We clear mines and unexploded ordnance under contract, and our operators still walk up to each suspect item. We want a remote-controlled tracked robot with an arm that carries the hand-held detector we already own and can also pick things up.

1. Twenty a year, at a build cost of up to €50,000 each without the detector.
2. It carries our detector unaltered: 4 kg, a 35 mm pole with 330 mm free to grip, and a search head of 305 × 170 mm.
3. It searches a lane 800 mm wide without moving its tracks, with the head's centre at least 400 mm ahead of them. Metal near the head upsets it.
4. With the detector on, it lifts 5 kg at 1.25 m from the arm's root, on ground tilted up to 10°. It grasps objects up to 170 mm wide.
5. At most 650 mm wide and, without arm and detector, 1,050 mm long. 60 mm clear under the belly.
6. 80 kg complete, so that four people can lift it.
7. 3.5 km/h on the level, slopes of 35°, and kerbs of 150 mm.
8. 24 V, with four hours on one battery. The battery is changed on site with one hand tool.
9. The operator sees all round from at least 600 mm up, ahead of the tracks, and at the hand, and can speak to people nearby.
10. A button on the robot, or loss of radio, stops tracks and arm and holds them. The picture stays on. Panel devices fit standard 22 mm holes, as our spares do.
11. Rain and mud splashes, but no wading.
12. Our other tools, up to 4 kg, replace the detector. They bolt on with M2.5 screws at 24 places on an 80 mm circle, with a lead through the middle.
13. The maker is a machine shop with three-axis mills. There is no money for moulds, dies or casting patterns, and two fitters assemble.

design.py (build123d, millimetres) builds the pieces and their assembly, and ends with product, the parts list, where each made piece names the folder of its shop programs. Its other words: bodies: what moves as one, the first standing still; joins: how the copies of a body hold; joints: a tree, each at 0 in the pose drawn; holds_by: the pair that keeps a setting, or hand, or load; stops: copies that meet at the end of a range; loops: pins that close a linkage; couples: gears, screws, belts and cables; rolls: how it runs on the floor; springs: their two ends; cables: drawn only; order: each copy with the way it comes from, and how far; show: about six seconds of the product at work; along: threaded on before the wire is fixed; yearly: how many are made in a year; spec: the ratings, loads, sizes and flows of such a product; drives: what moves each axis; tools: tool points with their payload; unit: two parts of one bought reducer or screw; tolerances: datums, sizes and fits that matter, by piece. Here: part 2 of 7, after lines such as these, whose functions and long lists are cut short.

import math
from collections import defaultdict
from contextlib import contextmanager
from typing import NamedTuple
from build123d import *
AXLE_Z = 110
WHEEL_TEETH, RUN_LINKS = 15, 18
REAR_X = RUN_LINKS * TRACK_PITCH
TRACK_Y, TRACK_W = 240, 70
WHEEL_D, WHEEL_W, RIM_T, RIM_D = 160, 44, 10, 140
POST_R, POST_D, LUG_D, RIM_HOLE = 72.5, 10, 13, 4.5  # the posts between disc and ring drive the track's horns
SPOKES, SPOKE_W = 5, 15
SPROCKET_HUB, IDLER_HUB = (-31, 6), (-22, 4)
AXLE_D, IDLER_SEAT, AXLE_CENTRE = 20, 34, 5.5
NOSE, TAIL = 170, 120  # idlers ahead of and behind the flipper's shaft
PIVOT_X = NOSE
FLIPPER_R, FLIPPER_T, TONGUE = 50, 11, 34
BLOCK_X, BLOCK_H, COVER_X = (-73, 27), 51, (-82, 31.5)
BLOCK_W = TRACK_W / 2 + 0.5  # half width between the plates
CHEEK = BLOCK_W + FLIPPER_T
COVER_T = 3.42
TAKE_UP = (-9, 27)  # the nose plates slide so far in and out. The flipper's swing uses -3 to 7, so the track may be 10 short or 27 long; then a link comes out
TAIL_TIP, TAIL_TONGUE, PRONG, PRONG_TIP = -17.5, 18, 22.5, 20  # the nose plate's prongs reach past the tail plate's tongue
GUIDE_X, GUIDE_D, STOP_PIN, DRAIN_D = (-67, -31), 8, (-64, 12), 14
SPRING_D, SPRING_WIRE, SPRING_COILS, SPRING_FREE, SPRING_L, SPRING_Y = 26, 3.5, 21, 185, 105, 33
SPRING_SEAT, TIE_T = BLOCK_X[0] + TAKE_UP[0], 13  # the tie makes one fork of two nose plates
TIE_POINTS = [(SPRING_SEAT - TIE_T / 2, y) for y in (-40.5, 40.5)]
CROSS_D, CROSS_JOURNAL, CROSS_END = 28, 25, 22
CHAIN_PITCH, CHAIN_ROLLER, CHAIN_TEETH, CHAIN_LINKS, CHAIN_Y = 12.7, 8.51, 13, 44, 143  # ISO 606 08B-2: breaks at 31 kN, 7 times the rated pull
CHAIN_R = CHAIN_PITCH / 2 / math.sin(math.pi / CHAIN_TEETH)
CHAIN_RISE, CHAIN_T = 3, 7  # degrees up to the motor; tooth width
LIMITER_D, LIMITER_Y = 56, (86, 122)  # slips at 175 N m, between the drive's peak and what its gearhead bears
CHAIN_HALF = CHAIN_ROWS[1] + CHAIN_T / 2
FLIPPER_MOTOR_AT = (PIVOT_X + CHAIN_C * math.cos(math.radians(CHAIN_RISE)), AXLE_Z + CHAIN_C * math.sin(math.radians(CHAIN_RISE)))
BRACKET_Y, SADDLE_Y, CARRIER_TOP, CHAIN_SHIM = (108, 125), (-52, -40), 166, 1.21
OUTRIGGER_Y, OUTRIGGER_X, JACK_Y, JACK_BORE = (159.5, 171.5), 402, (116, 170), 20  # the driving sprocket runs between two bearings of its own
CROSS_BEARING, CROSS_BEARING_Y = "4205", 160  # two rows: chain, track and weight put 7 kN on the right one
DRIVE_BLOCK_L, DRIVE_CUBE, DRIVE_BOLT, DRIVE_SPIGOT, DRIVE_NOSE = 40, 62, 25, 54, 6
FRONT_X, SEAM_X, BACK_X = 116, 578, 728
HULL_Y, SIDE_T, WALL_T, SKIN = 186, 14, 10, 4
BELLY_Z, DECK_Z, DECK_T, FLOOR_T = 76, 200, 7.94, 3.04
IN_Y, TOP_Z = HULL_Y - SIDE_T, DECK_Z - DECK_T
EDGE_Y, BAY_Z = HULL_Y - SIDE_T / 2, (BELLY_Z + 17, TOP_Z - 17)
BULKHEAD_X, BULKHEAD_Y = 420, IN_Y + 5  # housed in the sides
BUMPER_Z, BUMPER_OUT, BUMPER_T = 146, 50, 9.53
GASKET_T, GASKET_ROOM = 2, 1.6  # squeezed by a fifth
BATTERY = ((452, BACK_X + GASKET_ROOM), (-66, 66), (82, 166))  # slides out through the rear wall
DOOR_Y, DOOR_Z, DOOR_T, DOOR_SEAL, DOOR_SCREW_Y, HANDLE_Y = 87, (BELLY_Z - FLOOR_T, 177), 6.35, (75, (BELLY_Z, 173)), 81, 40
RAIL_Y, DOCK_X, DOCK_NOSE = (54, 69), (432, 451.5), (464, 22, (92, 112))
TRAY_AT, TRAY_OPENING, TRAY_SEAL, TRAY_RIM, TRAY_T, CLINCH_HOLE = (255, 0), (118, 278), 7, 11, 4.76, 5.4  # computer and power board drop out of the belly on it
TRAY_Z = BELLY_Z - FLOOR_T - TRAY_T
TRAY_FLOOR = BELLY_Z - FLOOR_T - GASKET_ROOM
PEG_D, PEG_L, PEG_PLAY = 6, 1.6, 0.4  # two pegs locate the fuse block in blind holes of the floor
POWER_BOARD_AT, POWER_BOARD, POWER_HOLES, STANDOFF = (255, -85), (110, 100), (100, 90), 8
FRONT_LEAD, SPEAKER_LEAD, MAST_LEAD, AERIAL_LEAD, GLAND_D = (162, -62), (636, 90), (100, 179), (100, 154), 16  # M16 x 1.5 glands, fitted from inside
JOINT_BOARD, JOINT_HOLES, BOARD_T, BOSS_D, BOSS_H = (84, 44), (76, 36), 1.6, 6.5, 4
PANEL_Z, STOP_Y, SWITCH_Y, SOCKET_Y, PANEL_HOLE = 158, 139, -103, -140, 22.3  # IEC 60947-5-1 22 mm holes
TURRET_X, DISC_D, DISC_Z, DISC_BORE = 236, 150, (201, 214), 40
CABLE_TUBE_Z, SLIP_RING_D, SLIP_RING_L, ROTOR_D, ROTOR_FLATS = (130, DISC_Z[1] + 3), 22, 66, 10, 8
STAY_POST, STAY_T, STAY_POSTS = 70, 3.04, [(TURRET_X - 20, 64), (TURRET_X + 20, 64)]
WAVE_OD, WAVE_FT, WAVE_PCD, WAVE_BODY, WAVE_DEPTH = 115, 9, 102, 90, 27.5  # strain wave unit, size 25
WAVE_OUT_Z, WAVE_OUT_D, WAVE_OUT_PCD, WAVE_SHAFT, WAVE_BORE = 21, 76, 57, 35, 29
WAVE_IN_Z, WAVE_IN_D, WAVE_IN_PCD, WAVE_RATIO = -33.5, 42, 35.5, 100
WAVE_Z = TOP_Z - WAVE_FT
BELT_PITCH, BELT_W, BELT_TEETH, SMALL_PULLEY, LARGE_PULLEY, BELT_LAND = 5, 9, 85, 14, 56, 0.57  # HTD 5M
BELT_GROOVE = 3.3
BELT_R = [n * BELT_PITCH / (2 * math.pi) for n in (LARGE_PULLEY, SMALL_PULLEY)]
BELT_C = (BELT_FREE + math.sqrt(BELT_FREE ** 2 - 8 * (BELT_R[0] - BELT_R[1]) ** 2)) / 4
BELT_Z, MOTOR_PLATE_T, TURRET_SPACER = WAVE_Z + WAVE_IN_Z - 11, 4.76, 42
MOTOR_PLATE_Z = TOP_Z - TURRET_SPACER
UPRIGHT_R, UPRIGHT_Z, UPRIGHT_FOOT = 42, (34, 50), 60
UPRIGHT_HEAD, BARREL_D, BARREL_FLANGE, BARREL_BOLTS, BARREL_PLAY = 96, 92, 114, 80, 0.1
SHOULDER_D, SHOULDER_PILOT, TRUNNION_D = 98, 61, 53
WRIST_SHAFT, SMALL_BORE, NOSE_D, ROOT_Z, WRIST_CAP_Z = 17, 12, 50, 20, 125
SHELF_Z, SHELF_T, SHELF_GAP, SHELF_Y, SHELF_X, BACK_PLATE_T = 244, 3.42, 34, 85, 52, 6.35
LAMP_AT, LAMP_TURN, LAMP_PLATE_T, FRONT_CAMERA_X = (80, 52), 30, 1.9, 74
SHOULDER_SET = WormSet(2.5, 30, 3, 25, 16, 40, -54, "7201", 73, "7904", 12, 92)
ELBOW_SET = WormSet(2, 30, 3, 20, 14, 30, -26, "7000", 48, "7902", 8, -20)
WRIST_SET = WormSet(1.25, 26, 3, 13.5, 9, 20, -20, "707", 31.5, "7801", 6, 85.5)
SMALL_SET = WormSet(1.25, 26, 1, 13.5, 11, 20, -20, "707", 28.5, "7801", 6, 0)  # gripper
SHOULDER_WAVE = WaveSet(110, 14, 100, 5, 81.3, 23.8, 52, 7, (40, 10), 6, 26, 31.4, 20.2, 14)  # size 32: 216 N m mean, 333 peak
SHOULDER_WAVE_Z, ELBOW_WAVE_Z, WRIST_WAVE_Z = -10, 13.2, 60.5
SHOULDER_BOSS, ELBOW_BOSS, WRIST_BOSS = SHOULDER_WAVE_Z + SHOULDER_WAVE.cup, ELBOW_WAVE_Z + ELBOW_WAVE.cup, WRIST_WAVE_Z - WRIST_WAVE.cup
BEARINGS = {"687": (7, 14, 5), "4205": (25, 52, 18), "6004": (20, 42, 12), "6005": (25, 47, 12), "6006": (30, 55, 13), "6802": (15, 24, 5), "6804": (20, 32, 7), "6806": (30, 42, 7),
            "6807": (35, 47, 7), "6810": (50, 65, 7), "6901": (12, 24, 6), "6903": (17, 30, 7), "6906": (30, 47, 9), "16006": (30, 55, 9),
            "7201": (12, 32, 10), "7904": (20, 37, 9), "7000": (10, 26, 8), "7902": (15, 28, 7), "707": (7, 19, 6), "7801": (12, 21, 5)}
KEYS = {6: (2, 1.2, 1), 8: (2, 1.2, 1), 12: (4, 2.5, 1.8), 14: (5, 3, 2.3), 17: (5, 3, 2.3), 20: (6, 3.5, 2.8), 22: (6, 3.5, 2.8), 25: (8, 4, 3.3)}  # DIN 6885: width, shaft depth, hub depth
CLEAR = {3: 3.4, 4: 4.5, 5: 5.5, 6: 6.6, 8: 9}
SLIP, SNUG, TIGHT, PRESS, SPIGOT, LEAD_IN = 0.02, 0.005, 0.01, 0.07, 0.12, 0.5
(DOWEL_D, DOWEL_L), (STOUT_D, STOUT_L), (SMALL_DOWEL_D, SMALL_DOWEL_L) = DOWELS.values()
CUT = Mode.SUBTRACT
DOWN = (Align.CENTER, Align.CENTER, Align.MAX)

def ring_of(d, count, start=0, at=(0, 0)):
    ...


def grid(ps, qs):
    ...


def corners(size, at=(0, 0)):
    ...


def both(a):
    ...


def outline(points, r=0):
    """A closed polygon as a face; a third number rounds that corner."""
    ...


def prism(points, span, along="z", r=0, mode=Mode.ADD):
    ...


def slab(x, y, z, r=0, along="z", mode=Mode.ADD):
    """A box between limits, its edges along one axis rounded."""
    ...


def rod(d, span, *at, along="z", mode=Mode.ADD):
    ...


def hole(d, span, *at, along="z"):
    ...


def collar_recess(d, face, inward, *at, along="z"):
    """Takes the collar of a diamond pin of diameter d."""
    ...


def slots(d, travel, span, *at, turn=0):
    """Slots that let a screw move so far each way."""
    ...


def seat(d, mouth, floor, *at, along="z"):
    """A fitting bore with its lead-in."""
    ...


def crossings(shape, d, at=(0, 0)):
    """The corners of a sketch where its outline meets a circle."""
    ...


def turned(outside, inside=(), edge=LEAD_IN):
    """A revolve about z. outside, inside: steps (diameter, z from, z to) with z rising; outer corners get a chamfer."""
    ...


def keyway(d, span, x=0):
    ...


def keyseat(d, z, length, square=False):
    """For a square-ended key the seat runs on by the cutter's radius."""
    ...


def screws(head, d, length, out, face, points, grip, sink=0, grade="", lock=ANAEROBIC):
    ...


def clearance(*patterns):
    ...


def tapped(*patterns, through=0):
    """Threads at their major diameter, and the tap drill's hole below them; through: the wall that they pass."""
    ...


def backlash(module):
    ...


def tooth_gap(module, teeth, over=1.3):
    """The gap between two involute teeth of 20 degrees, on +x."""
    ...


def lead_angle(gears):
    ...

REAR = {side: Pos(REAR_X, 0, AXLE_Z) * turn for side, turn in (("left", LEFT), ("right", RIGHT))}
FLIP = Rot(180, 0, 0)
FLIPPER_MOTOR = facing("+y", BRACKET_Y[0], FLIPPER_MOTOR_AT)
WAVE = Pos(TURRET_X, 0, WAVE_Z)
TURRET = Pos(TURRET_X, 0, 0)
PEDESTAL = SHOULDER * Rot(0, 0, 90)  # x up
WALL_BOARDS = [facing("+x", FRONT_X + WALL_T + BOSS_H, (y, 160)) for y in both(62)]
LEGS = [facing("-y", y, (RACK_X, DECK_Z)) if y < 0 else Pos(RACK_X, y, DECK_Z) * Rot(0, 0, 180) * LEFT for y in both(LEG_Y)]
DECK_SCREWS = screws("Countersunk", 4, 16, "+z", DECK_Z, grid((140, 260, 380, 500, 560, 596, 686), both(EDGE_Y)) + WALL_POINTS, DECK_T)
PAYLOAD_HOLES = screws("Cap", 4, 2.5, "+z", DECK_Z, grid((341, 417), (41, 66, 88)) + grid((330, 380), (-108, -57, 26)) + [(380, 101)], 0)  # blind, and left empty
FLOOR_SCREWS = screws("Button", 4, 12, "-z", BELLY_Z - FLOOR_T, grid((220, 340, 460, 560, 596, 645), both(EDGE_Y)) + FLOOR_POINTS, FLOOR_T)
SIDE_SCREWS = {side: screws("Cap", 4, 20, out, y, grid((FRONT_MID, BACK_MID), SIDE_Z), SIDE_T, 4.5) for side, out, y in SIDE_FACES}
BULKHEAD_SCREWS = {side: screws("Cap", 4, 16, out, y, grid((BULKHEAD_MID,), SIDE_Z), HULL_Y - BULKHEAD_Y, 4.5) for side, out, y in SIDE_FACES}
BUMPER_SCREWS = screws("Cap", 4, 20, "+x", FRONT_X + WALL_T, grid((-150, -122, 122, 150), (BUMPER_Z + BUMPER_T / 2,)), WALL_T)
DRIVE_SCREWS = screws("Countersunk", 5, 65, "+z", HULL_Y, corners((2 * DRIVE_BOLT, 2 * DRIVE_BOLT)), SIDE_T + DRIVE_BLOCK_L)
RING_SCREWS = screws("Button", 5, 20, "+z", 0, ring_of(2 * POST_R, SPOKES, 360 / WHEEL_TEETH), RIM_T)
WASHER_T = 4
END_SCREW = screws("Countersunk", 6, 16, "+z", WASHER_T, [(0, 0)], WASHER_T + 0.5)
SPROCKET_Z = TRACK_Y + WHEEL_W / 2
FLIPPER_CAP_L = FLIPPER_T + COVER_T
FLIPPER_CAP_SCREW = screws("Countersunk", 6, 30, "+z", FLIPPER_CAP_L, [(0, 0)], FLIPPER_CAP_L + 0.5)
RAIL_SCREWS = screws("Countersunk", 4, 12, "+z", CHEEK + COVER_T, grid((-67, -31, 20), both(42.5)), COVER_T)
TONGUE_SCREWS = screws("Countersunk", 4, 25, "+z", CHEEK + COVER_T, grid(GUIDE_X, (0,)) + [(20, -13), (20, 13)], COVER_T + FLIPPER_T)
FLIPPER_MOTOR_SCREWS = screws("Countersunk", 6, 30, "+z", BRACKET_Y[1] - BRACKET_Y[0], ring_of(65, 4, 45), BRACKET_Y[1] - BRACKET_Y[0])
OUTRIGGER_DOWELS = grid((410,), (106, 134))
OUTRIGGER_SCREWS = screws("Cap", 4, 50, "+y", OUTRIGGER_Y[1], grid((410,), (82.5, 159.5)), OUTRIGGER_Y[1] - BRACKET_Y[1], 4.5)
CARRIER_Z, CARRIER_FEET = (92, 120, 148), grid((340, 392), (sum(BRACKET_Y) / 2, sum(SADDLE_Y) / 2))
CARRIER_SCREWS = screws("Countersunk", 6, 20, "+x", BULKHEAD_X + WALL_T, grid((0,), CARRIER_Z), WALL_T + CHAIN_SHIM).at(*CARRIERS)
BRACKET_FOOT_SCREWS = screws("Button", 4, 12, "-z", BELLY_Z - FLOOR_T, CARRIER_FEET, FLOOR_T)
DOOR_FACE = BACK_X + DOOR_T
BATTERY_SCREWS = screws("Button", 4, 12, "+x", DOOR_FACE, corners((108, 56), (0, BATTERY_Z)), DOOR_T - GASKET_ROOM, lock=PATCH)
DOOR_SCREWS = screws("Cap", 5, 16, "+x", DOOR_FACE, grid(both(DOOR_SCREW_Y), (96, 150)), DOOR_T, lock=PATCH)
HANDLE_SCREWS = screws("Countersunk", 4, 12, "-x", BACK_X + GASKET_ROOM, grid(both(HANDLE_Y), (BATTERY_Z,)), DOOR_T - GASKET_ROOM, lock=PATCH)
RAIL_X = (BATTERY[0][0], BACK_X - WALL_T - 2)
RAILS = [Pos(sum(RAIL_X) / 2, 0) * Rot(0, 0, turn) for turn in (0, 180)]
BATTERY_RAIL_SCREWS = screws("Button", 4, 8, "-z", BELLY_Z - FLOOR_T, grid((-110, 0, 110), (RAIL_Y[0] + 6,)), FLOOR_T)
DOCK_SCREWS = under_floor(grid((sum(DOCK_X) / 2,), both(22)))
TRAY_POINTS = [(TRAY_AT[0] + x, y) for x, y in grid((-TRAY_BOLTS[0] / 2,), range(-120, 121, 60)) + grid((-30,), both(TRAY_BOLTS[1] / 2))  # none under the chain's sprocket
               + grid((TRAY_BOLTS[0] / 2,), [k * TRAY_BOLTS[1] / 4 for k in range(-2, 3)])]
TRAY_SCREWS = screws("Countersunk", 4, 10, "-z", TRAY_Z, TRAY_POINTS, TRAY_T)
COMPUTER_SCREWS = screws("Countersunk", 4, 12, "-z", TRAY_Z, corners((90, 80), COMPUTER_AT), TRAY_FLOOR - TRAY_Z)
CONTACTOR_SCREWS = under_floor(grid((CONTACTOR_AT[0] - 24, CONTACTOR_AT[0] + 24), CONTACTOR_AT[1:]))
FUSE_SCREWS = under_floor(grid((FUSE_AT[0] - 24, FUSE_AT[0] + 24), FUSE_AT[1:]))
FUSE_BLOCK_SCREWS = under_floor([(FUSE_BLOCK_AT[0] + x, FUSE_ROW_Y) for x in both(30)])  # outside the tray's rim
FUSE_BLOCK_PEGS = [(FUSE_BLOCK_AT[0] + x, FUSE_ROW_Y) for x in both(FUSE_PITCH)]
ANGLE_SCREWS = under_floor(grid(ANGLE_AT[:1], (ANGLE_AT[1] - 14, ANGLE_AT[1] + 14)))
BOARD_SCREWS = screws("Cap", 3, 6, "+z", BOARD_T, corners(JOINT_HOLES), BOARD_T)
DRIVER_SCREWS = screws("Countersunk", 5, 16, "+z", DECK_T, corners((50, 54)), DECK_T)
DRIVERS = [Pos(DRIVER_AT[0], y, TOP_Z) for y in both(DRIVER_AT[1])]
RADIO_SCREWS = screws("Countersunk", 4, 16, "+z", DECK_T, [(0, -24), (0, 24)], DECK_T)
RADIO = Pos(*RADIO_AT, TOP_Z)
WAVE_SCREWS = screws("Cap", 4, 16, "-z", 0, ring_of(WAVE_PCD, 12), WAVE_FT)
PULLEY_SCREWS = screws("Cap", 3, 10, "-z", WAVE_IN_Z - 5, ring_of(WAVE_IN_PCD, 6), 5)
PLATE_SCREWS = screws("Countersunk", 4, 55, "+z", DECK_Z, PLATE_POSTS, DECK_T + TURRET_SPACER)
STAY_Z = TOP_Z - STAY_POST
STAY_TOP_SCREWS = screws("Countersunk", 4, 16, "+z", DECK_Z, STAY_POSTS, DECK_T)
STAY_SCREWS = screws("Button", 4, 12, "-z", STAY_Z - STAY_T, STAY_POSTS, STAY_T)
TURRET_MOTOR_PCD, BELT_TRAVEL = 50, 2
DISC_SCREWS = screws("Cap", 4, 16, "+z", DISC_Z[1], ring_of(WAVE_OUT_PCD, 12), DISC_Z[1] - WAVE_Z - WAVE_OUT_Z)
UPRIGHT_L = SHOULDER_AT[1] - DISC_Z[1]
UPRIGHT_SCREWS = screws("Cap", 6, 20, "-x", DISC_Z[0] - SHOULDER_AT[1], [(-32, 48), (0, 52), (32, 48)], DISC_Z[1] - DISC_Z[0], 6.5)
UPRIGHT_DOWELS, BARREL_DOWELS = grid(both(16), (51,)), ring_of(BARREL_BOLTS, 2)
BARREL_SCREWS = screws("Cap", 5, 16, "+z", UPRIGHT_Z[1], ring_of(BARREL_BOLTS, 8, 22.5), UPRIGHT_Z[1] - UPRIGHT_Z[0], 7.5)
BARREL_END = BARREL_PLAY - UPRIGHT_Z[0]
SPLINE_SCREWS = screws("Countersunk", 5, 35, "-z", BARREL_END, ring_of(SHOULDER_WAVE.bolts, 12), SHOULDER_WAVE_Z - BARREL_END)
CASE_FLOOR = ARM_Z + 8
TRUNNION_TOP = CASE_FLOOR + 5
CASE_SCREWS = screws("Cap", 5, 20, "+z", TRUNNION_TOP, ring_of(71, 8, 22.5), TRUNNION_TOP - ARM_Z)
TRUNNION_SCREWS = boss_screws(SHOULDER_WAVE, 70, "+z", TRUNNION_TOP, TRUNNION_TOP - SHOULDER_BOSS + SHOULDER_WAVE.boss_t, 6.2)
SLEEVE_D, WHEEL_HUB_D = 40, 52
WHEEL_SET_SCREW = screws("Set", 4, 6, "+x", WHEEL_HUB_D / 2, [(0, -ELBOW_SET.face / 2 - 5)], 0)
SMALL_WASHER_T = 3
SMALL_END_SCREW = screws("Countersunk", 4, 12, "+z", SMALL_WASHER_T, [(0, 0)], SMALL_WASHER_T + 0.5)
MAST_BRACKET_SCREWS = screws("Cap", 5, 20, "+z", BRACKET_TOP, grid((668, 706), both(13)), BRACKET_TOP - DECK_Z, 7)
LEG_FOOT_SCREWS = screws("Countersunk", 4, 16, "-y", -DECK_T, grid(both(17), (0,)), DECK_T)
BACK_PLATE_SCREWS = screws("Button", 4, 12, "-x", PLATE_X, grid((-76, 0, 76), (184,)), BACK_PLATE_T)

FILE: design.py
SHELF_SCREWS = screws("Button", 3, 10, "+z", SHELF_Z + SHELF_T, grid((FRONT_X - BACK_PLATE_T / 2,), (-78, 0, 78)), SHELF_T)
SHELF_POSTS = grid((58,), both(25)) + grid((100,), both(79))
POST_TOP_SCREWS = screws("Button", 3, 10, "+z", SHELF_Z + SHELF_T, SHELF_POSTS, SHELF_T)
POST_FOOT_SCREWS = screws("Button", 3, 10, "-z", SHELF_Z - SHELF_GAP - SHELF_T, SHELF_POSTS, SHELF_T)
EYE_SCREWS, LAMP_SCREWS = [screws("Cap", 3, 10, "+z", top, [(-7, 0), (8, 0)], top) for top in (SHELF_T, SHELF_T + LAMP_PLATE_T)]


# ================================================================ hull
DECK_BAYS = [((318, 414), (-166, -118)), ((318, 414), (-98, -67)), ((318, 414), (-47, 16)), ((351, 407), (36, 91)), ((318, 414), (111, 166)),
             ((436, 492), (-166, 90)), ((500, 594), (-166, -114)), ((500, 594), (-30, 30)), ((500, 594), (114, 166)),
             ((602, 644), (-166, 72)), ((652, 712), (-166, -92)), ((652, 712), (92, 166))]  # in its underside


def make_deck():
    with BuildPart() as deck:
        slab((FRONT_X, BACK_X), both(HULL_Y), (TOP_Z, DECK_Z), 2)
        for x, y in DECK_BAYS:
            slab(x, y, (TOP_Z, DECK_Z - 3), 7, mode=CUT)
        hole(WAVE_BODY + 0.4, (TOP_Z, DECK_Z), (TURRET_X, 0))
        hole(GLAND_D, (TOP_Z, DECK_Z), FRONT_LEAD, SPEAKER_LEAD)
        clearance(DECK_SCREWS, PLATE_SCREWS, STAY_TOP_SCREWS, DRIVER_SCREWS.at(*DRIVERS), RADIO_SCREWS.at(RADIO), LEG_FOOT_SCREWS.at(*LEGS))
        tapped(WAVE_SCREWS.at(WAVE), MAST_BRACKET_SCREWS, through=DECK_T)
        tapped(PAYLOAD_HOLES)
    return deck.part


def tray_slab(margin, span, mode=Mode.ADD):
    """The belly's opening, grown by a margin."""
    w, h = [side / 2 + margin for side in TRAY_OPENING]
    slab((TRAY_AT[0] - w, TRAY_AT[0] + w), both(h), span, 7 if margin else 3, mode=mode)


def make_floor():
    span = (BELLY_Z - FLOOR_T, BELLY_Z)
    with BuildPart() as floor:
        slab((FRONT_X, BACK_X), both(HULL_Y), span, 2)
        tray_slab(0, span, CUT)
        clearance(FLOOR_SCREWS, CONTACTOR_SCREWS, FUSE_SCREWS, FUSE_BLOCK_SCREWS, ANGLE_SCREWS, DOCK_SCREWS, BATTERY_RAIL_SCREWS.at(*RAILS))
        slots(CLEAR[4], 1.2, span, *CARRIER_FEET)
        hole(CLINCH_HOLE, span, *TRAY_POINTS)
        hole(PEG_D + PEG_PLAY, (BELLY_Z - PEG_L - PEG_PLAY, BELLY_Z), *FUSE_BLOCK_PEGS)
    return floor.part


def make_service_tray():  # fuses, computer and the harness's plugs are reached here
    with BuildPart() as tray:
        tray_slab(TRAY_SEAL + TRAY_RIM, (TRAY_Z, TRAY_Z + TRAY_T))
        tray_slab(TRAY_SEAL, (TRAY_FLOOR, TRAY_Z + TRAY_T), CUT)
        hole(4.2, (TRAY_Z, TRAY_FLOOR), *corners(POWER_HOLES, POWER_BOARD_AT))  # clinch standoffs
        clearance(TRAY_SCREWS, COMPUTER_SCREWS)
    return tray.part


def make_tray_gasket():
    span = (TRAY_FLOOR, TRAY_FLOOR + GASKET_T)
    with BuildPart() as gasket:
        tray_slab(TRAY_SEAL - 0.5, span)
        tray_slab(0, span, CUT)
    return gasket.part


def battery_way(span, play):
    slab(span, both(BATTERY[1][1] + play), (BATTERY[2][0] - play, BATTERY[2][1] + play), 6 + play, "x", CUT)


def make_battery_hatch():  # screwed to the battery's end; the two come out together
    half, (low, high) = DOOR_SEAL
    with BuildPart() as hatch:
        slab((BACK_X, DOOR_FACE), both(DOOR_Y), DOOR_Z, 6, "x")
        slab((BACK_X, BACK_X + GASKET_ROOM), both(half + 0.5), (low - 0.5, high + 0.5), 7, "x", CUT)
        clearance(BATTERY_SCREWS, DOOR_SCREWS, HANDLE_SCREWS)
    return hatch.part


def make_hatch_gasket():
    span = (BACK_X + GASKET_ROOM - GASKET_T, BACK_X + GASKET_ROOM)
    with BuildPart() as gasket:
        slab(span, both(DOOR_SEAL[0]), DOOR_SEAL[1], 7, "x")
        battery_way(span, 1)
    return gasket.part


def make_battery_rail():
    half, (inner, outer), side = (RAIL_X[1] - RAIL_X[0]) / 2, RAIL_Y, BATTERY[1][1] + 0.4
    with BuildPart() as rail:
        slab(both(half), RAIL_Y, (BELLY_Z, BATTERY[2][0]))
        prism([(-half, outer), (-half, side + 1), (8 - half, side), (half - 8, side), (half, side + 1), (half, outer)], (BATTERY[2][0], BATTERY[2][0] + 10))
        tapped(BATTERY_RAIL_SCREWS, through=BATTERY[2][0] - BELLY_Z)
    return rail.part


def hull_side(side, x, bays):
    s = -1 if side == "left" else 1
    with BuildPart() as plate:
        slab(x, (s * IN_Y, s * HULL_Y), (BELLY_Z, TOP_Z))
        for bay in bays:
            slab(bay, (s * IN_Y, s * (HULL_Y - SKIN)), BAY_Z, 7, "y", CUT)
        if x[0] < PIVOT_X:
            _, bore, width = BEARINGS[CROSS_BEARING]
            rod(bore + 12, (s * CROSS_BEARING_Y, s * IN_Y), (PIVOT_X, AXLE_Z), along="y")
            seat(bore - SNUG, s * CROSS_BEARING_Y, s * (CROSS_BEARING_Y + width), (PIVOT_X, AXLE_Z), along="y")
            slab((BULKHEAD_X, BULKHEAD_X + WALL_T + 0.1), (s * IN_Y, s * BULKHEAD_Y), (BELLY_Z, TOP_Z), mode=CUT)  # the groove's front flank takes the chain's pull
            clearance(BULKHEAD_SCREWS[side])
            seat(40, s * HULL_Y, s * (HULL_Y - 7), (PIVOT_X, AXLE_Z), along="y")  # shaft seal, DIN 3760
            hole(37, (s * IN_Y, s * HULL_Y), (PIVOT_X, AXLE_Z), along="y")
            hole(4.5, (s * (HULL_Y - 3), s * HULL_Y), (SEAM_X - 5, 98), (492, 83), along="y")
        else:
            seat(40, s * HULL_Y, s * IN_Y, (REAR_X, AXLE_Z), along="y")  # shaft seal, DIN 3760
            seat(DRIVE_SPIGOT, s * IN_Y, s * (IN_Y + DRIVE_NOSE), (REAR_X, AXLE_Z), along="y")
            clearance(DRIVE_SCREWS.at(REAR[side]))
        clearance(SIDE_SCREWS[side])
        tapped(DECK_SCREWS, FLOOR_SCREWS)
    return plate.part


FRONT_BAYS, REAR_BAYS = ((208, 304), (312, 414), (436, 566)), ((586, 648),)


def make_left_front_side():
    return hull_side("left", (FRONT_X, SEAM_X), FRONT_BAYS)


def make_right_front_side():
    return hull_side("right", (FRONT_X, SEAM_X), FRONT_BAYS)


def make_left_rear_side():
    return hull_side("left", (SEAM_X, BACK_X), REAR_BAYS)


def make_right_rear_side():
    return hull_side("right", (SEAM_X, BACK_X), REAR_BAYS)


def board_bosses(frames):
    with Locations(*[f * Pos(*p) for f in frames for p in corners(JOINT_HOLES)]):
        Cylinder(BOSS_D / 2, BOSS_H, align=DOWN)
    tapped(BOARD_SCREWS.at(*frames))


def make_front_wall():
    with BuildPart() as wall:
        slab((FRONT_X, FRONT_X + WALL_T), both(IN_Y), (BELLY_Z, TOP_Z))
        for y in ((-154, -4), (4, 154)):
            slab((FRONT_X + SKIN, FRONT_X + WALL_T), y, (BAY_Z[0], 134), 7, "x", CUT)
        board_bosses(WALL_BOARDS)
        clearance(BUMPER_SCREWS)
        tapped(DECK_SCREWS, FLOOR_SCREWS, *SIDE_SCREWS.values())
        tapped(BACK_PLATE_SCREWS, through=WALL_T)
    return wall.part


def make_rear_wall():
    span = (BACK_X - WALL_T, BACK_X)
    with BuildPart() as wall:
        slab(span, both(IN_Y), (BELLY_Z, TOP_Z))
        for y in ((-154, -90), (90, 154)):
            slab((span[0], BACK_X - SKIN), y, (BAY_Z[0], 134), 7, "x", CUT)
        battery_way(span, 1)
        hole(PANEL_HOLE, span, *grid((STOP_Y, SWITCH_Y, SOCKET_Y), (PANEL_Z,)), along="x")
        hole(34, (span[0], BACK_X - SKIN), *grid((STOP_Y, SWITCH_Y, SOCKET_Y), (PANEL_Z,)), along="x")
        hole(GLAND_D, span, MAST_LEAD, AERIAL_LEAD, along="x")
        tapped(DECK_SCREWS, FLOOR_SCREWS, *SIDE_SCREWS.values())
        tapped(DOOR_SCREWS, through=WALL_T)
    return wall.part


def make_bulkhead():
    span = (BULKHEAD_X, BULKHEAD_X + WALL_T)
    with BuildPart() as wall:
        slab(span, both(BULKHEAD_Y), (BELLY_Z, TOP_Z))
        for y in ((-152, -64), (-32, 44)):
            slab(span, y, BAY_Z, 12, "x", CUT)
        slab(span, (66, 100), (BAY_Z[1] - 15, BAY_Z[1]), 7, "x", CUT)  # only a cable way here, beside the chain's pull
        clearance(CARRIER_SCREWS)
        tapped(DECK_SCREWS, FLOOR_SCREWS, *BULKHEAD_SCREWS.values())
    return wall.part


def make_bumper():
    span, nose = (BUMPER_Z, BUMPER_Z + BUMPER_T), FRONT_X - BUMPER_OUT
    with BuildPart() as bumper:
        prism([(FRONT_X, -IN_Y), (FRONT_X, IN_Y), (nose, IN_Y, 20), (nose, -IN_Y, 20)], span)
        slab((nose + 14, FRONT_X - 10), both(105), span, 12, mode=CUT)  # hand hold
        tapped(BUMPER_SCREWS)
    return bumper.part


CARRIER_BACK = BULKHEAD_X - CHAIN_SHIM


def motor_carrier(y):
    prism([(318, BELLY_Z), (CARRIER_BACK, BELLY_Z), (CARRIER_BACK, CARRIER_TOP), (318, CARRIER_TOP, 30)], y, "y")
    tapped(BRACKET_FOOT_SCREWS, CARRIER_SCREWS)


def make_chain_shim():  # a thinner one tightens the chain
    span = (BULKHEAD_X - CHAIN_SHIM, BULKHEAD_X)
    with BuildPart() as shim:
        slab(span, both((SADDLE_Y[1] - SADDLE_Y[0]) / 2), (BELLY_Z + 2, CARRIER_TOP), 1, "x")
        hole(CLEAR[6], span, *grid((0,), CARRIER_Z), along="x")
    return shim.part


def make_flipper_motor_bracket():
    near, far = BRACKET_Y
    with BuildPart() as plate:
        motor_carrier(BRACKET_Y)
        seat(50, near, near + 5.5, FLIPPER_MOTOR_AT, along="y")
        seat(BEARINGS["6906"][1] - SNUG, far, JACK_Y[0], FLIPPER_MOTOR_AT, along="y")
        hole(42, BRACKET_Y, FLIPPER_MOTOR_AT, along="y")
        hole(STOUT_D, (far - STOUT_L / 2 - 2, far), *OUTRIGGER_DOWELS, along="y")
        collar_recess(STOUT_D, far, -1, OUTRIGGER_DOWELS[1], along="y")
        clearance(FLIPPER_MOTOR_SCREWS.at(FLIPPER_MOTOR))
        tapped(OUTRIGGER_SCREWS)
    return plate.part


def make_flipper_outrigger():  # holds the driving sprocket's outer bearing
    low = BELLY_Z + 0.5
    with BuildPart() as outrigger:
        prism([(334, low, 30), (CARRIER_BACK, low), (CARRIER_BACK, CARRIER_TOP), (334, CARRIER_TOP, 30)], OUTRIGGER_Y, "y")
        slab((OUTRIGGER_X, CARRIER_BACK), (BRACKET_Y[1], OUTRIGGER_Y[0]), (low, CARRIER_TOP))
        seat(BEARINGS["6906"][1] - SNUG, OUTRIGGER_Y[0], JACK_Y[1] + 0.1, FLIPPER_MOTOR_AT, along="y")
        hole(42, OUTRIGGER_Y, FLIPPER_MOTOR_AT, along="y")
        hole(STOUT_D, (BRACKET_Y[1], BRACKET_Y[1] + STOUT_L / 2 + 2), *OUTRIGGER_DOWELS, along="y")
        clearance(OUTRIGGER_SCREWS)
        tapped(CARRIER_SCREWS)
    return outrigger.part


def make_flipper_motor_saddle():
    with BuildPart() as plate:
        motor_carrier(SADDLE_Y)
        seat(52.2, *SADDLE_Y, FLIPPER_MOTOR_AT, along="y")
    return plate.part


# ================================================================ running gear
def make_drive_block():
    with BuildPart() as block:
        slab(both(DRIVE_CUBE / 2), both(DRIVE_CUBE / 2), (IN_Y - DRIVE_BLOCK_L, IN_Y), 5)
        rod(DRIVE_SPIGOT - SPIGOT, (IN_Y, IN_Y + DRIVE_NOSE - 0.2))  # brings the outer bearing close to the track
        seat(BEARINGS["6005"][1] - SNUG, IN_Y + DRIVE_NOSE - 0.2, IN_Y - DRIVE_BLOCK_L)
        clearance(DRIVE_SCREWS)
    return block.part


DRIVE_COLLAR = (IN_Y - DRIVE_BLOCK_L + 14.2, IN_Y + DRIVE_NOSE - 12)
SPROCKET_SEAT = (SPROCKET_Z + SPROCKET_HUB[0], SPROCKET_Z + SPROCKET_HUB[1])
DRIVE_KEY_Z, SPROCKET_KEY_Z, SHORT_KEY = 113, sum(SPROCKET_SEAT) / 2, 32


DRIVE_JOURNALS = (25, (IN_Y - DRIVE_BLOCK_L, DRIVE_COLLAR[0])), (25, (DRIVE_COLLAR[1], SPROCKET_SEAT[0]))  # bearing seats and the seal's track

def make_sprocket_shaft():
    (d, inner), (_, outer) = DRIVE_JOURNALS
    with BuildPart() as shaft:
        turned([(AXLE_D - SLIP, 94, inner[0]), (d, *inner), (30, *DRIVE_COLLAR), (d, *outer), (AXLE_D - SLIP, SPROCKET_SEAT[0], SPROCKET_SEAT[1] - 0.5)])
        for z in (DRIVE_KEY_Z, SPROCKET_KEY_Z):
            keyseat(AXLE_D, z, SHORT_KEY)
        tapped(END_SCREW.at(Pos(0, 0, SPROCKET_SEAT[1])))
    return shaft.part


def washer(d, thickness, screw):
    with BuildPart() as disc:
        turned([(d, 0, thickness)])
        clearance(screw)
    return disc.part


def make_end_washer():
    return washer(28, WASHER_T, END_SCREW)


def make_flipper_cap():
    return washer(27, FLIPPER_CAP_L, FLIPPER_CAP_SCREW)


def make_small_washer():
    return washer(19, SMALL_WASHER_T, SMALL_END_SCREW)


POSTS = ring_of(2 * POST_R, WHEEL_TEETH)
PLAIN_POSTS = [p for k, p in enumerate(POSTS) if k % 3 != 1]


def spoked_wheel(hub_d, hub, bore):
    with BuildPart() as wheel:
        rod(WHEEL_D, (-RIM_T, 0))
        with BuildSketch(Plane.XY.offset(-RIM_T)) as windows:
            Circle(RIM_D / 2)
            Circle(hub_d / 2 + 4, mode=CUT)
            with PolarLocations(WHEEL_D / 4, SPOKES):
                Rectangle(WHEEL_D / 2, SPOKE_W, mode=CUT)
            with Locations(*POSTS):
                Circle(LUG_D / 2, mode=CUT)
            fillet(windows.vertices(), 4.2)
        extrude(amount=RIM_T, mode=CUT)
        rod(hub_d, hub)
        seat(bore, *hub)
        clearance(RING_SCREWS)
        hole(RIM_HOLE, (-RIM_T, 0), *PLAIN_POSTS)
        if bore == AXLE_D:
            keyway(bore, hub)
    return wheel.part


def make_sprocket_wheel():
    return spoked_wheel(36, SPROCKET_HUB, AXLE_D)


def make_idler_wheel():
    return spoked_wheel(46, IDLER_HUB, IDLER_SEAT)


def make_wheel_ring():
    with BuildPart() as ring:
        rod(WHEEL_D, (-WHEEL_W, RIM_T - WHEEL_W))
        with BuildSketch(Plane.XY.offset(-WHEEL_W)) as opening:
            Circle(RIM_D / 2)
            with Locations(*POSTS):
                Circle(LUG_D / 2, mode=CUT)
            fillet(opening.vertices(), 4.2)
        extrude(amount=RIM_T, mode=CUT)
        rod(POST_D, (RIM_T - WHEEL_W, -RIM_T), *POSTS)
        hole(RIM_HOLE, (-WHEEL_W, -RIM_T), *PLAIN_POSTS)
        hole(4.2, (-WHEEL_W, -RIM_T), *[p for p in POSTS if p not in PLAIN_POSTS])
        tapped(RING_SCREWS)
    return ring.part


IDLER_JOURNAL = BLOCK_W - 0.1


def make_idler_axle():
    stop = WHEEL_W / 2 + IDLER_HUB[1]
    with BuildPart() as axle:
        turned([(30, -CHEEK, -IDLER_JOURNAL), (IDLER_SEAT + PRESS, -IDLER_JOURNAL, stop), (37, stop, IDLER_JOURNAL), (30, IDLER_JOURNAL, CHEEK)])
        for s in (-1, 1):
            hole(AXLE_CENTRE, (s * (CHEEK - 6), s * CHEEK))
    return axle.part


def make_flipper_block():
    front, back = BLOCK_X
    with BuildPart() as block:
        slab(BLOCK_X, both(BLOCK_H), both(BLOCK_W))
        for s, cheek in corners((2, 2)):
            prism([(front, s * (TONGUE + 0.1), 5), (back, s * (TONGUE + 0.1)), (back, s * BLOCK_H), (front, s * BLOCK_H)], (cheek * BLOCK_W, cheek * CHEEK))  # rails of the nose plates
            slab((TAIL_TIP + 4, back), (s * (TAIL_TONGUE + 0.1), s * (PRONG - 0.5)), (cheek * BLOCK_W, cheek * (BLOCK_W + 6)))  # ribs beside the tail plates
            slab((front, -8), (s * 19, s * 46), (cheek * 16, cheek * 31), 7, "x", CUT)
        slab((front, -22), both(16), both(24), 7, "x", CUT)
        hole(SPRING_D + 1, (front, SPRING_SEAT + SPRING_L), *grid(both(SPRING_Y), (0,)), along="x")  # greased
        hole(DRAIN_D, BLOCK_X, *grid(both(SPRING_Y), (0,)), along="x")  # mud and water drain here
        for s in (-1, 1):
            hole(DOWEL_D, (s * (BLOCK_W - DOWEL_L / 2 - 2), s * BLOCK_W), (STOP_PIN[0], s * STOP_PIN[1]))
        seat(CROSS_END, -BLOCK_W, BLOCK_W)
        keyway(CROSS_END, both(BLOCK_W))
        tapped(RAIL_SCREWS.at(Pos(), FLIP), TONGUE_SCREWS.at(Pos(), FLIP))
    return block.part


def flipper_plate(idler, shoulder, tip, tongue, span):
    s = math.copysign(1, idler)
    half = [(tip, tongue, 1), (shoulder, tongue, 4.2), (shoulder, FLIPPER_R, 1), (idler + s * FLIPPER_R, FLIPPER_R, FLIPPER_R)]
    prism(half + [(x, -y, r) for x, y, r in half[::-1]], span)
    seat(BEARINGS["16006"][1] - SNUG, span[0], BLOCK_W + BEARINGS["16006"][2], (idler, 0))
    hole(51, span, (idler, 0))  # the lip takes the idler's side load


def make_flipper_nose_plate():  # its greased tongue slides under the cover, and springs keep the track taut as the flippers turn
    span, (back, out), r, pin = (BLOCK_W + 0.1, CHEEK - 0.1), TAKE_UP, GUIDE_D / 2 + 0.5, DOWEL_D / 2
    (x, y), deep = STOP_PIN, (span[0], span[1] - 1.5)
    with BuildPart() as plate:
        flipper_plate(-NOSE, COVER_X[0] - 0.5, PRONG_TIP, TONGUE, span)
        slab((TAIL_TIP + back - 0.5, PRONG_TIP + 5), both(PRONG), span, 4.2, mode=CUT)
        slab((GUIDE_X[0] - r + back, 0), both(r), span, r, mode=CUT)
        slab((x - pin + back - 0.5, x + pin + out), (y - pin - 0.3, y + pin + 0.3), deep, pin + 0.3, mode=CUT)  # its end is the outer stop
        hole(DOWEL_D, deep, *TIE_POINTS)
    return plate.part


def make_fork_tie():  # the springs press on it, and it is the inner stop
    span, half = (SPRING_SEAT - TIE_T, SPRING_SEAT), BLOCK_W + 0.1
    with BuildPart() as tie:
        slab(span, both(SPRING_Y + SPRING_D / 2 + 1), both(half))
        slab((span[0], span[0] + 5), both(SPRING_Y + 1), both(half), mode=CUT)  # room for the idler, and a window for what it picks up
        slab(span, both(18), both(WHEEL_W / 2 + 4), 7, "x", CUT)
        rod(SPRING_D - 2 * SPRING_WIRE - 1, (SPRING_SEAT, SPRING_SEAT + 5), *grid(both(SPRING_Y), (0,)), along="x")
        for s in (-1, 1):
            hole(DOWEL_D, (s * (half - DOWEL_L / 2 - 2), s * half), *TIE_POINTS)
            collar_recess(DOWEL_D, s * half, -s, TIE_POINTS[s > 0])
    return tie.part


def make_flipper_tail_plate():
    with BuildPart() as plate:
        flipper_plate(TAIL, COVER_X[1], TAIL_TIP, TAIL_TONGUE, (BLOCK_W, CHEEK))
        hole(28, (BLOCK_W, CHEEK))
        clearance(TONGUE_SCREWS._replace(places=TONGUE_SCREWS.places[2:]))
    return plate.part


def make_take_up_spring():
    return sleeve(SPRING_D, SPRING_D - 2 * SPRING_WIRE, SPRING_L)


def make_flipper_cover():
    with BuildPart() as cover:
        slab(COVER_X, both(BLOCK_H), (CHEEK, CHEEK + COVER_T), 1)
        hole(28, (CHEEK, CHEEK + COVER_T))
        clearance(RAIL_SCREWS, TONGUE_SCREWS)
    return cover.part


CROSS_SHOULDER, CROSS_L = TRACK_Y - BLOCK_W, TRACK_Y + BLOCK_W
CROSS_KEY, CHAIN_KEY = 56, (CROSS_JOURNAL, sum(LIMITER_Y) / 2, 32, True)


def make_flipper_shaft():
    collar = LIMITER_Y[0]
    with BuildPart() as shaft:
        turned([(CROSS_END - SLIP, 0.5 - CROSS_L, -CROSS_SHOULDER), (CROSS_JOURNAL, -CROSS_SHOULDER, -CROSS_BEARING_Y), (CROSS_D, -CROSS_BEARING_Y, collar), (CROSS_JOURNAL, collar, CROSS_SHOULDER), (CROSS_END - SLIP, CROSS_SHOULDER, CROSS_L - 0.5)])
        for z in both(TRACK_Y):
            keyseat(CROSS_END, z, CROSS_KEY)
        keyseat(*CHAIN_KEY)
        tapped(FLIPPER_CAP_SCREW.at(Pos(0, 0, CROSS_L), FLIP * Pos(0, 0, CROSS_L)))
    return shaft.part


def make_chain_spacer():
    span = (CHAIN_Y + CHAIN_HALF, CROSS_BEARING_Y - 0.2)
    with BuildPart() as spacer:
        turned([(31, *span)], [(CROSS_JOURNAL + 0.1, *span)])
    return spacer.part


SPROCKET_OD, SPROCKET_NECK = 2 * CHAIN_R + 5, 38


def chain_rows(y):
    """Steps of a duplex sprocket's blank."""
    return [(SPROCKET_OD, y - CHAIN_HALF, y - CHAIN_HALF + CHAIN_T), (SPROCKET_NECK, y - CHAIN_HALF + CHAIN_T, y + CHAIN_HALF - CHAIN_T), (SPROCKET_OD, y + CHAIN_HALF - CHAIN_T, y + CHAIN_HALF)]


def chain_teeth(y):
    with BuildSketch(Plane.XY.offset(y - CHAIN_HALF)) as gaps:
        with PolarLocations(CHAIN_R, CHAIN_TEETH):
            Circle(CHAIN_ROLLER / 2 + 0.05)
            Polygon((-1.8, -3.9), (4, -6.8), (4, 6.8), (-1.8, 3.9), align=None)
    extrude(gaps.sketch, amount=2 * CHAIN_HALF, mode=CUT)


JACK_JOURNALS = [(BEARINGS["6906"][0] + TIGHT, span) for span in ((JACK_Y[0], JACK_Y[0] + BEARINGS["6906"][2]), (JACK_Y[1] - BEARINGS["6906"][2], JACK_Y[1]))]


def make_sprocket_blank():
    (d, near), (_, far) = JACK_JOURNALS
    with BuildPart() as blank:
        turned([(d, *near), (35, near[1], CHAIN_Y - CHAIN_HALF), *chain_rows(CHAIN_Y), (35, CHAIN_Y + CHAIN_HALF, far[0]), (d, *far)], [(JACK_BORE, *JACK_Y)])
    return blank.part


def make_driving_sprocket():  # the gear motor's shaft only turns it
    with BuildPart() as sprocket:
        add(make_sprocket_blank())
        chain_teeth(CHAIN_Y)
        keyway(JACK_BORE, JACK_Y)
    return sprocket.part


# ================================================================ turret
def make_turret_motor_plate():
    span = (MOTOR_PLATE_Z - MOTOR_PLATE_T, MOTOR_PLATE_Z)
    with BuildPart() as plate:
        slab((TURRET_X - 57, TURRET_X + 57), (-BELT_C - 37, -BELT_C + 37), span, 7)
        slots(30.4, BELT_TRAVEL, span, (TURRET_X, -BELT_C), turn=90)  # the motor slides to tension the belt
        slots(5, BELT_TRAVEL, span, *ring_of(TURRET_MOTOR_PCD, 4, at=(TURRET_X, -BELT_C)), turn=90)
        tapped(PLATE_SCREWS, through=MOTOR_PLATE_T)
    return plate.part


def belt_grooves(teeth, span, start=0):
    """HTD 5M grooves round a pulley."""
    r = teeth * BELT_PITCH / (2 * math.pi) - BELT_LAND
    with BuildSketch(Plane.XY.offset(span[0])) as grooves:
        with PolarLocations(r - 0.5, teeth, start):
            Circle(BELT_GROOVE / 2)
    extrude(grooves.sketch, amount=span[1] - span[0], mode=CUT)


def make_turret_pulley():
    low, high = WAVE_IN_Z - 16.5, WAVE_IN_Z - 5.5
    with BuildPart() as pulley:
        rod(2 * (BELT_R[0] - BELT_LAND), (low, high))
        belt_grooves(LARGE_PULLEY, (low, high))
        rod(50, (high, WAVE_IN_Z + 3))
        seat(WAVE_IN_D + SLIP, WAVE_IN_Z + 3, WAVE_IN_Z)
        hole(44, (low, WAVE_IN_Z - 5))
        hole(WAVE_BORE, (low, WAVE_IN_Z))
        hole(14, (low, high), *ring_of(66, 6, 30))
        clearance(PULLEY_SCREWS)
    return pulley.part


AT_UPRIGHTS = [TURRET.inverse() * PEDESTAL * turn for turn in (Pos(), FLIP)]
DISC_DOWELS = [tuple((frame * Pos(0, *at)).position)[:2] for frame in AT_UPRIGHTS for at in UPRIGHT_DOWELS]


def make_turret_disc():
    with BuildPart() as disc:
        face = WAVE_Z + WAVE_OUT_Z
        turned([(DISC_D - 1.5, DISC_Z[0], DISC_Z[0] + 6), (DISC_D, DISC_Z[0] + 6, DISC_Z[1])], [(WAVE_BODY + 2, DISC_Z[0], face), (DISC_BORE, face, DISC_Z[1])])
        hole(3.4, DISC_Z, *ring_of(138, 8, 22.5))
        hole(STOUT_D, DISC_Z, *DISC_DOWELS)
        collar_recess(STOUT_D, DISC_Z[1], -1, *DISC_DOWELS[1::2])
        clearance(DISC_SCREWS, UPRIGHT_SCREWS.at(*AT_UPRIGHTS))
    return disc.part


def make_cable_tube():  # turns with the disc, shuts out rain and holds the slip ring clear of the reducer's fast shaft
    (low, top), seat_z = CABLE_TUBE_Z, DISC_Z[1] - 7
    with BuildPart() as tube:
        turned([(WAVE_BORE - 2, low, seat_z), (DISC_BORE + PRESS, seat_z, DISC_Z[1]), (DISC_BORE + 6, DISC_Z[1], top)])
        hole(14.5, CABLE_TUBE_Z)
        seat(SLIP_RING_D + 0.1, low, low + SLIP_RING_L)
        hole(GLAND_D, (top - 11, top))
    return tube.part


def make_slip_ring_stay():  # keeps the slip ring's rotor from turning
    span, (_, y) = (STAY_Z - STAY_T, STAY_Z), STAY_POSTS[0]
    with BuildPart() as stay:
        prism([(TURRET_X - 11, -12), (TURRET_X + 11, -12), (TURRET_X + 28, y + 7), (TURRET_X - 28, y + 7)], span, r=5)
        slab((TURRET_X - ROTOR_FLATS / 2 - 0.2, TURRET_X + ROTOR_FLATS / 2 + 0.2), both(ROTOR_D / 2 + 1), span, 1, mode=CUT)
        clearance(STAY_SCREWS)
    return stay.part


def make_pedestal_upright():
    with BuildPart() as upright:
        with BuildSketch(Plane.XY.offset(UPRIGHT_Z[0])) as shape:
            Circle(UPRIGHT_HEAD / 2)
            Rectangle(UPRIGHT_L, 2 * UPRIGHT_R, align=(Align.MAX, Align.CENTER))
            fillet(crossings(shape, UPRIGHT_HEAD), 12)
        extrude(amount=UPRIGHT_Z[1] - UPRIGHT_Z[0])
        prism([(-UPRIGHT_L, UPRIGHT_Z[1]), (40 - UPRIGHT_L, UPRIGHT_Z[1]), (12 - UPRIGHT_L, UPRIGHT_FOOT), (-UPRIGHT_L, UPRIGHT_FOOT)], both(UPRIGHT_R), "y")
        hole(TRUNNION_D + 9, UPRIGHT_Z)
        hole(STOUT_D, UPRIGHT_Z, *BARREL_DOWELS)
        hole(STOUT_D, (-UPRIGHT_L, STOUT_L / 2 + 2 - UPRIGHT_L), *UPRIGHT_DOWELS, along="x")
        clearance(BARREL_SCREWS)
        tapped(UPRIGHT_SCREWS)
    return upright.part


TRUNNION_J, BARREL_SEAT, BARREL_BEARING = BEARINGS["6810"]
SPLINE_FACE = SHOULDER_WAVE_Z - SHOULDER_WAVE.width


def make_pedestal_barrel():  # houses the shoulder's strain wave set
    low, end = SHOULDER_WAVE_Z - 3, UPRIGHT_Z[0]
    with BuildPart() as barrel:
        turned([(BARREL_FLANGE, low, 2), (BARREL_D, 2, end)],
               [(SHOULDER_WAVE.d + SLIP, low, SHOULDER_WAVE_Z), (84, SHOULDER_WAVE_Z, SHOULDER_BOSS + 4), (61, SHOULDER_BOSS + 4, end - BARREL_BEARING), (BARREL_SEAT - SNUG, end - BARREL_BEARING, end)])
        hole(STOUT_D, (end - STOUT_L / 2 - 2, end), *BARREL_DOWELS)
        tapped(BARREL_SCREWS)
        tapped(SPLINE_SCREWS, through=2 - SHOULDER_WAVE_Z)
    return barrel.part


def make_barrel_cap():
    lip = BARREL_END + BARREL_BEARING
    with BuildPart() as cap:
        turned([(BARREL_FLANGE, BARREL_END, SPLINE_FACE + 3)], [(BARREL_SEAT - SNUG, BARREL_END, lip), (61, lip, SPLINE_FACE - 1), (86, SPLINE_FACE - 1, SPLINE_FACE), (SHOULDER_WAVE.d + SLIP, SPLINE_FACE, SPLINE_FACE + 3)])
        clearance(SPLINE_SCREWS)
        tapped(BARREL_SCREWS.at(FLIP), through=SPLINE_FACE + UPRIGHT_Z[0])
    return cap.part


INPUT_D, INPUT_SEAT, INPUT_W = BEARINGS["6802"]
INPUT_BEARINGS = (SHOULDER_BOSS + 4, TRUNNION_TOP - INPUT_W)
CLAMP_RING_Z = SHOULDER_BOSS - SHOULDER_WAVE.boss_t


def make_shoulder_trunnion():  # carries the arm on the barrel's near bearing, and the flexspline's torque to the arm
    low, high = INPUT_BEARINGS
    with BuildPart() as trunnion:
        turned([(TRUNNION_J - SLIP, SHOULDER_BOSS, UPRIGHT_Z[0]), (TRUNNION_D - SLIP, UPRIGHT_Z[0], CASE_FLOOR), (81, CASE_FLOOR, TRUNNION_TOP)],
               [(SHOULDER_WAVE.bore + 2 * SLIP, SHOULDER_BOSS, low), (INPUT_SEAT, low, low + INPUT_W), (21.5, low + INPUT_W, high), (INPUT_SEAT, high, TRUNNION_TOP)], 0.3)
        clearance(CASE_SCREWS, TRUNNION_SCREWS)
    return trunnion.part


def make_flexspline_ring():  # takes the trunnion's screws inside the cup, and centres it
    low = CLAMP_RING_Z - 8
    with BuildPart() as ring:
        turned([(SHOULDER_WAVE.boss, low, CLAMP_RING_Z), (SHOULDER_WAVE.bore + SLIP, CLAMP_RING_Z, SHOULDER_BOSS + 3)], [(20, low, SHOULDER_BOSS + 3)])
        tapped(TRUNNION_SCREWS, through=CLAMP_RING_Z - low)
    return ring.part


SHOULDER_END, GENERATOR_END = SHOULDER_SET.z + 12, SHOULDER_WAVE_Z - SHOULDER_WAVE.hub_top
SMALL_KEY_L = 14
SHOULDER_KEYS = ((SHOULDER_WAVE.shaft, SHOULDER_WAVE_Z - 10, SMALL_KEY_L), (SMALL_BORE, SHOULDER_SET.z, SMALL_KEY_L))


def make_shoulder_shaft():  # from the worm wheel to the wave generator
    with BuildPart() as shaft:
        turned([(SHOULDER_WAVE.shaft - SLIP, GENERATOR_END + 0.5, SHOULDER_WAVE_Z), (17.5, SHOULDER_WAVE_Z, INPUT_BEARINGS[0]), (INPUT_D, INPUT_BEARINGS[0], TRUNNION_TOP + 0.1),
                (SMALL_BORE - SLIP, TRUNNION_TOP + 0.1, SHOULDER_END - 0.5)], edge=0.3)
        for key in SHOULDER_KEYS:
            keyseat(*key)
        tapped(SMALL_END_SCREW.at(Pos(0, 0, SHOULDER_END), Pos(0, 0, GENERATOR_END) * FLIP))
    return shaft.part


# ================================================================ worm gears
def worm_neck(gears):
    return math.floor(gears.worm_d - 2.5 * gears.module - 0.2)


def worm_gap(gears, r):
    """Width of the thread's groove at a radius."""
    return gears.pitch / 2 + backlash(gears.module) + 2 * (r - gears.worm_d / 2) * math.tan(math.radians(20))


def socket_depth(gears):
    return 1.5 * gears.socket


def worm_collar(gears):
    return gears.head - socket_depth(gears) - 5


def thread_blank(gears):
    """The worm's crest, coned at 45 degrees down to the necks."""
    neck, tips = worm_neck(gears) / 2, gears.worm_d / 2 + gears.module
    foot, crest = gears.thread / 2 + (tips - neck) / 2, gears.thread / 2 - (tips - neck) / 2
    with BuildSketch(Plane.XZ) as section:
        add(outline([(0, -foot), (neck, -foot), (tips, -crest), (tips, crest), (neck, foot), (0, foot)]))
    revolve(section.sketch, Axis.Z)
    return foot


def worm_journals(gears):
    (tail_d, _, tail_w), (head_d, _, head_w) = BEARINGS[gears.tail_bearing], BEARINGS[gears.head_bearing]
    return (tail_d + (TIGHT if tail_d > 10 else SNUG), (gears.tail, gears.tail + tail_w)), (head_d + TIGHT, (gears.head - head_w - 0.1, gears.head))


def make_worm_blank(gears):
    (tail_d, tail), (head_d, head) = worm_journals(gears)
    with BuildPart() as shaft:
        turned([(tail_d, *tail), (worm_neck(gears), tail[1], worm_collar(gears)), (round(head_d) + 3, worm_collar(gears), head[0]), (head_d, *head)], edge=0.3)
        thread_blank(gears)
        hole(gears.socket, (gears.head - socket_depth(gears) - 3, gears.head))
    return shaft.part


def worm_relief(gears):
    return KEYS[gears.socket][0] + 0.5


def worm(gears):
    root, over = gears.worm_d / 2 - 1.25 * gears.module, gears.worm_d / 2 + 1.1 * gears.module
    floor = gears.head - socket_depth(gears)
    with BuildPart() as shaft:
        add(make_worm_blank(gears))
        with BuildSketch(Plane.XZ, mode=Mode.PRIVATE) as groove:
            Polygon(*[(r, side * worm_gap(gears, r) / 2) for r, side in ((root, -1), (over, -1), (over, 1), (root, 1))], align=None)
        turn = sweep(groove.sketch, Edge.make_helix(gears.lead, gears.lead, gears.worm_d / 2), is_frenet=True, mode=Mode.PRIVATE)
        with BuildPart(mode=Mode.PRIVATE) as thread:
            half = thread_blank(gears)
            for k in range(-math.ceil(half / gears.pitch) - gears.starts, math.ceil(half / gears.pitch)):
                add(turn.moved(Pos(0, 0, (k + 0.5) * gears.pitch)), mode=CUT)
        hole(2 * over, both(half))
        add(thread.part)
        hole(worm_relief(gears), both(gears.worm_d), (0, floor), along="x")  # the keyway's chips break off in this cross hole
        keyway(gears.socket, (floor, gears.head))
    return shaft.part


def worm_wheel(gears, bore, hub_d, hub, screw=None):
    """A stock wheel, its throat wrapped round the worm; one gap lies on +x at z = 0."""
    m, face, r = gears.module, gears.face / 2, gears.module * gears.teeth / 2
    sag = lambda z: z * z / gears.worm_d / 1.6
    sections = [Rot(0, 0, math.degrees(z * math.tan(math.radians(lead_angle(gears))) / r)) * Pos(sag(z), 0, z) * tooth_gap(m, gears.teeth) for z in (-face - 0.2, 0, face + 0.2)]
    gap = Solid.make_loft([section.outer_wire() for section in sections])
    rim, web, throat = r - 3.5 * m, min(face, 2.5), 0.4 * gears.worm_d * math.sqrt(2 * m / gears.worm_d)
    with BuildPart() as wheel:
        with BuildSketch(Plane.XZ):
            with BuildLine():
                Polyline((r + 1.2 * m, throat), (r + 1.2 * m, face), (0, face), (0, -face), (r + 1.2 * m, -face), (r + 1.2 * m, -throat))
                ThreePointArc((r + 1.2 * m, -throat), (r + m, 0), (r + 1.2 * m, throat))
            make_face()
        revolve(axis=Axis.Z)
        with PolarLocations(0, gears.teeth):
            add(gap, mode=CUT)
        if rim > hub_d / 2 + 5:
            for span in ((-face, -web), (web, face)):
                hole(2 * rim, span)
        rod(hub_d, hub)
        seat(bore, *hub)
        if screw:
            tapped(screw, through=hub_d / 2)
        else:
            keyway(bore, hub)
    return wheel.part


SMALL_HUB, WRIST_HUB = 8, 5.5
ELBOW_HUB = (-ELBOW_SET.face / 2 - 10, ELBOW_SET.face / 2)


def make_shoulder_worm():
    return worm(SHOULDER_SET)


def make_elbow_worm():
    return worm(ELBOW_SET)


def make_wrist_worm():
    return worm(WRIST_SET)


def make_small_worm():
    return worm(SMALL_SET)


def make_shoulder_worm_wheel():
    return worm_wheel(SHOULDER_SET, SMALL_BORE, 20, (TRUNNION_TOP + 0.1 - SHOULDER_SET.z, SHOULDER_END - SHOULDER_SET.z))


def make_elbow_worm_wheel():
    return worm_wheel(ELBOW_SET, SLEEVE_D, WHEEL_HUB_D, ELBOW_HUB, WHEEL_SET_SCREW)


def make_wrist_worm_wheel():
    return worm_wheel(WRIST_SET, SMALL_BORE, 19, both(WRIST_HUB))


def make_small_worm_wheel():
    return worm_wheel(SMALL_SET, SMALL_BORE, 22, both(SMALL_HUB))
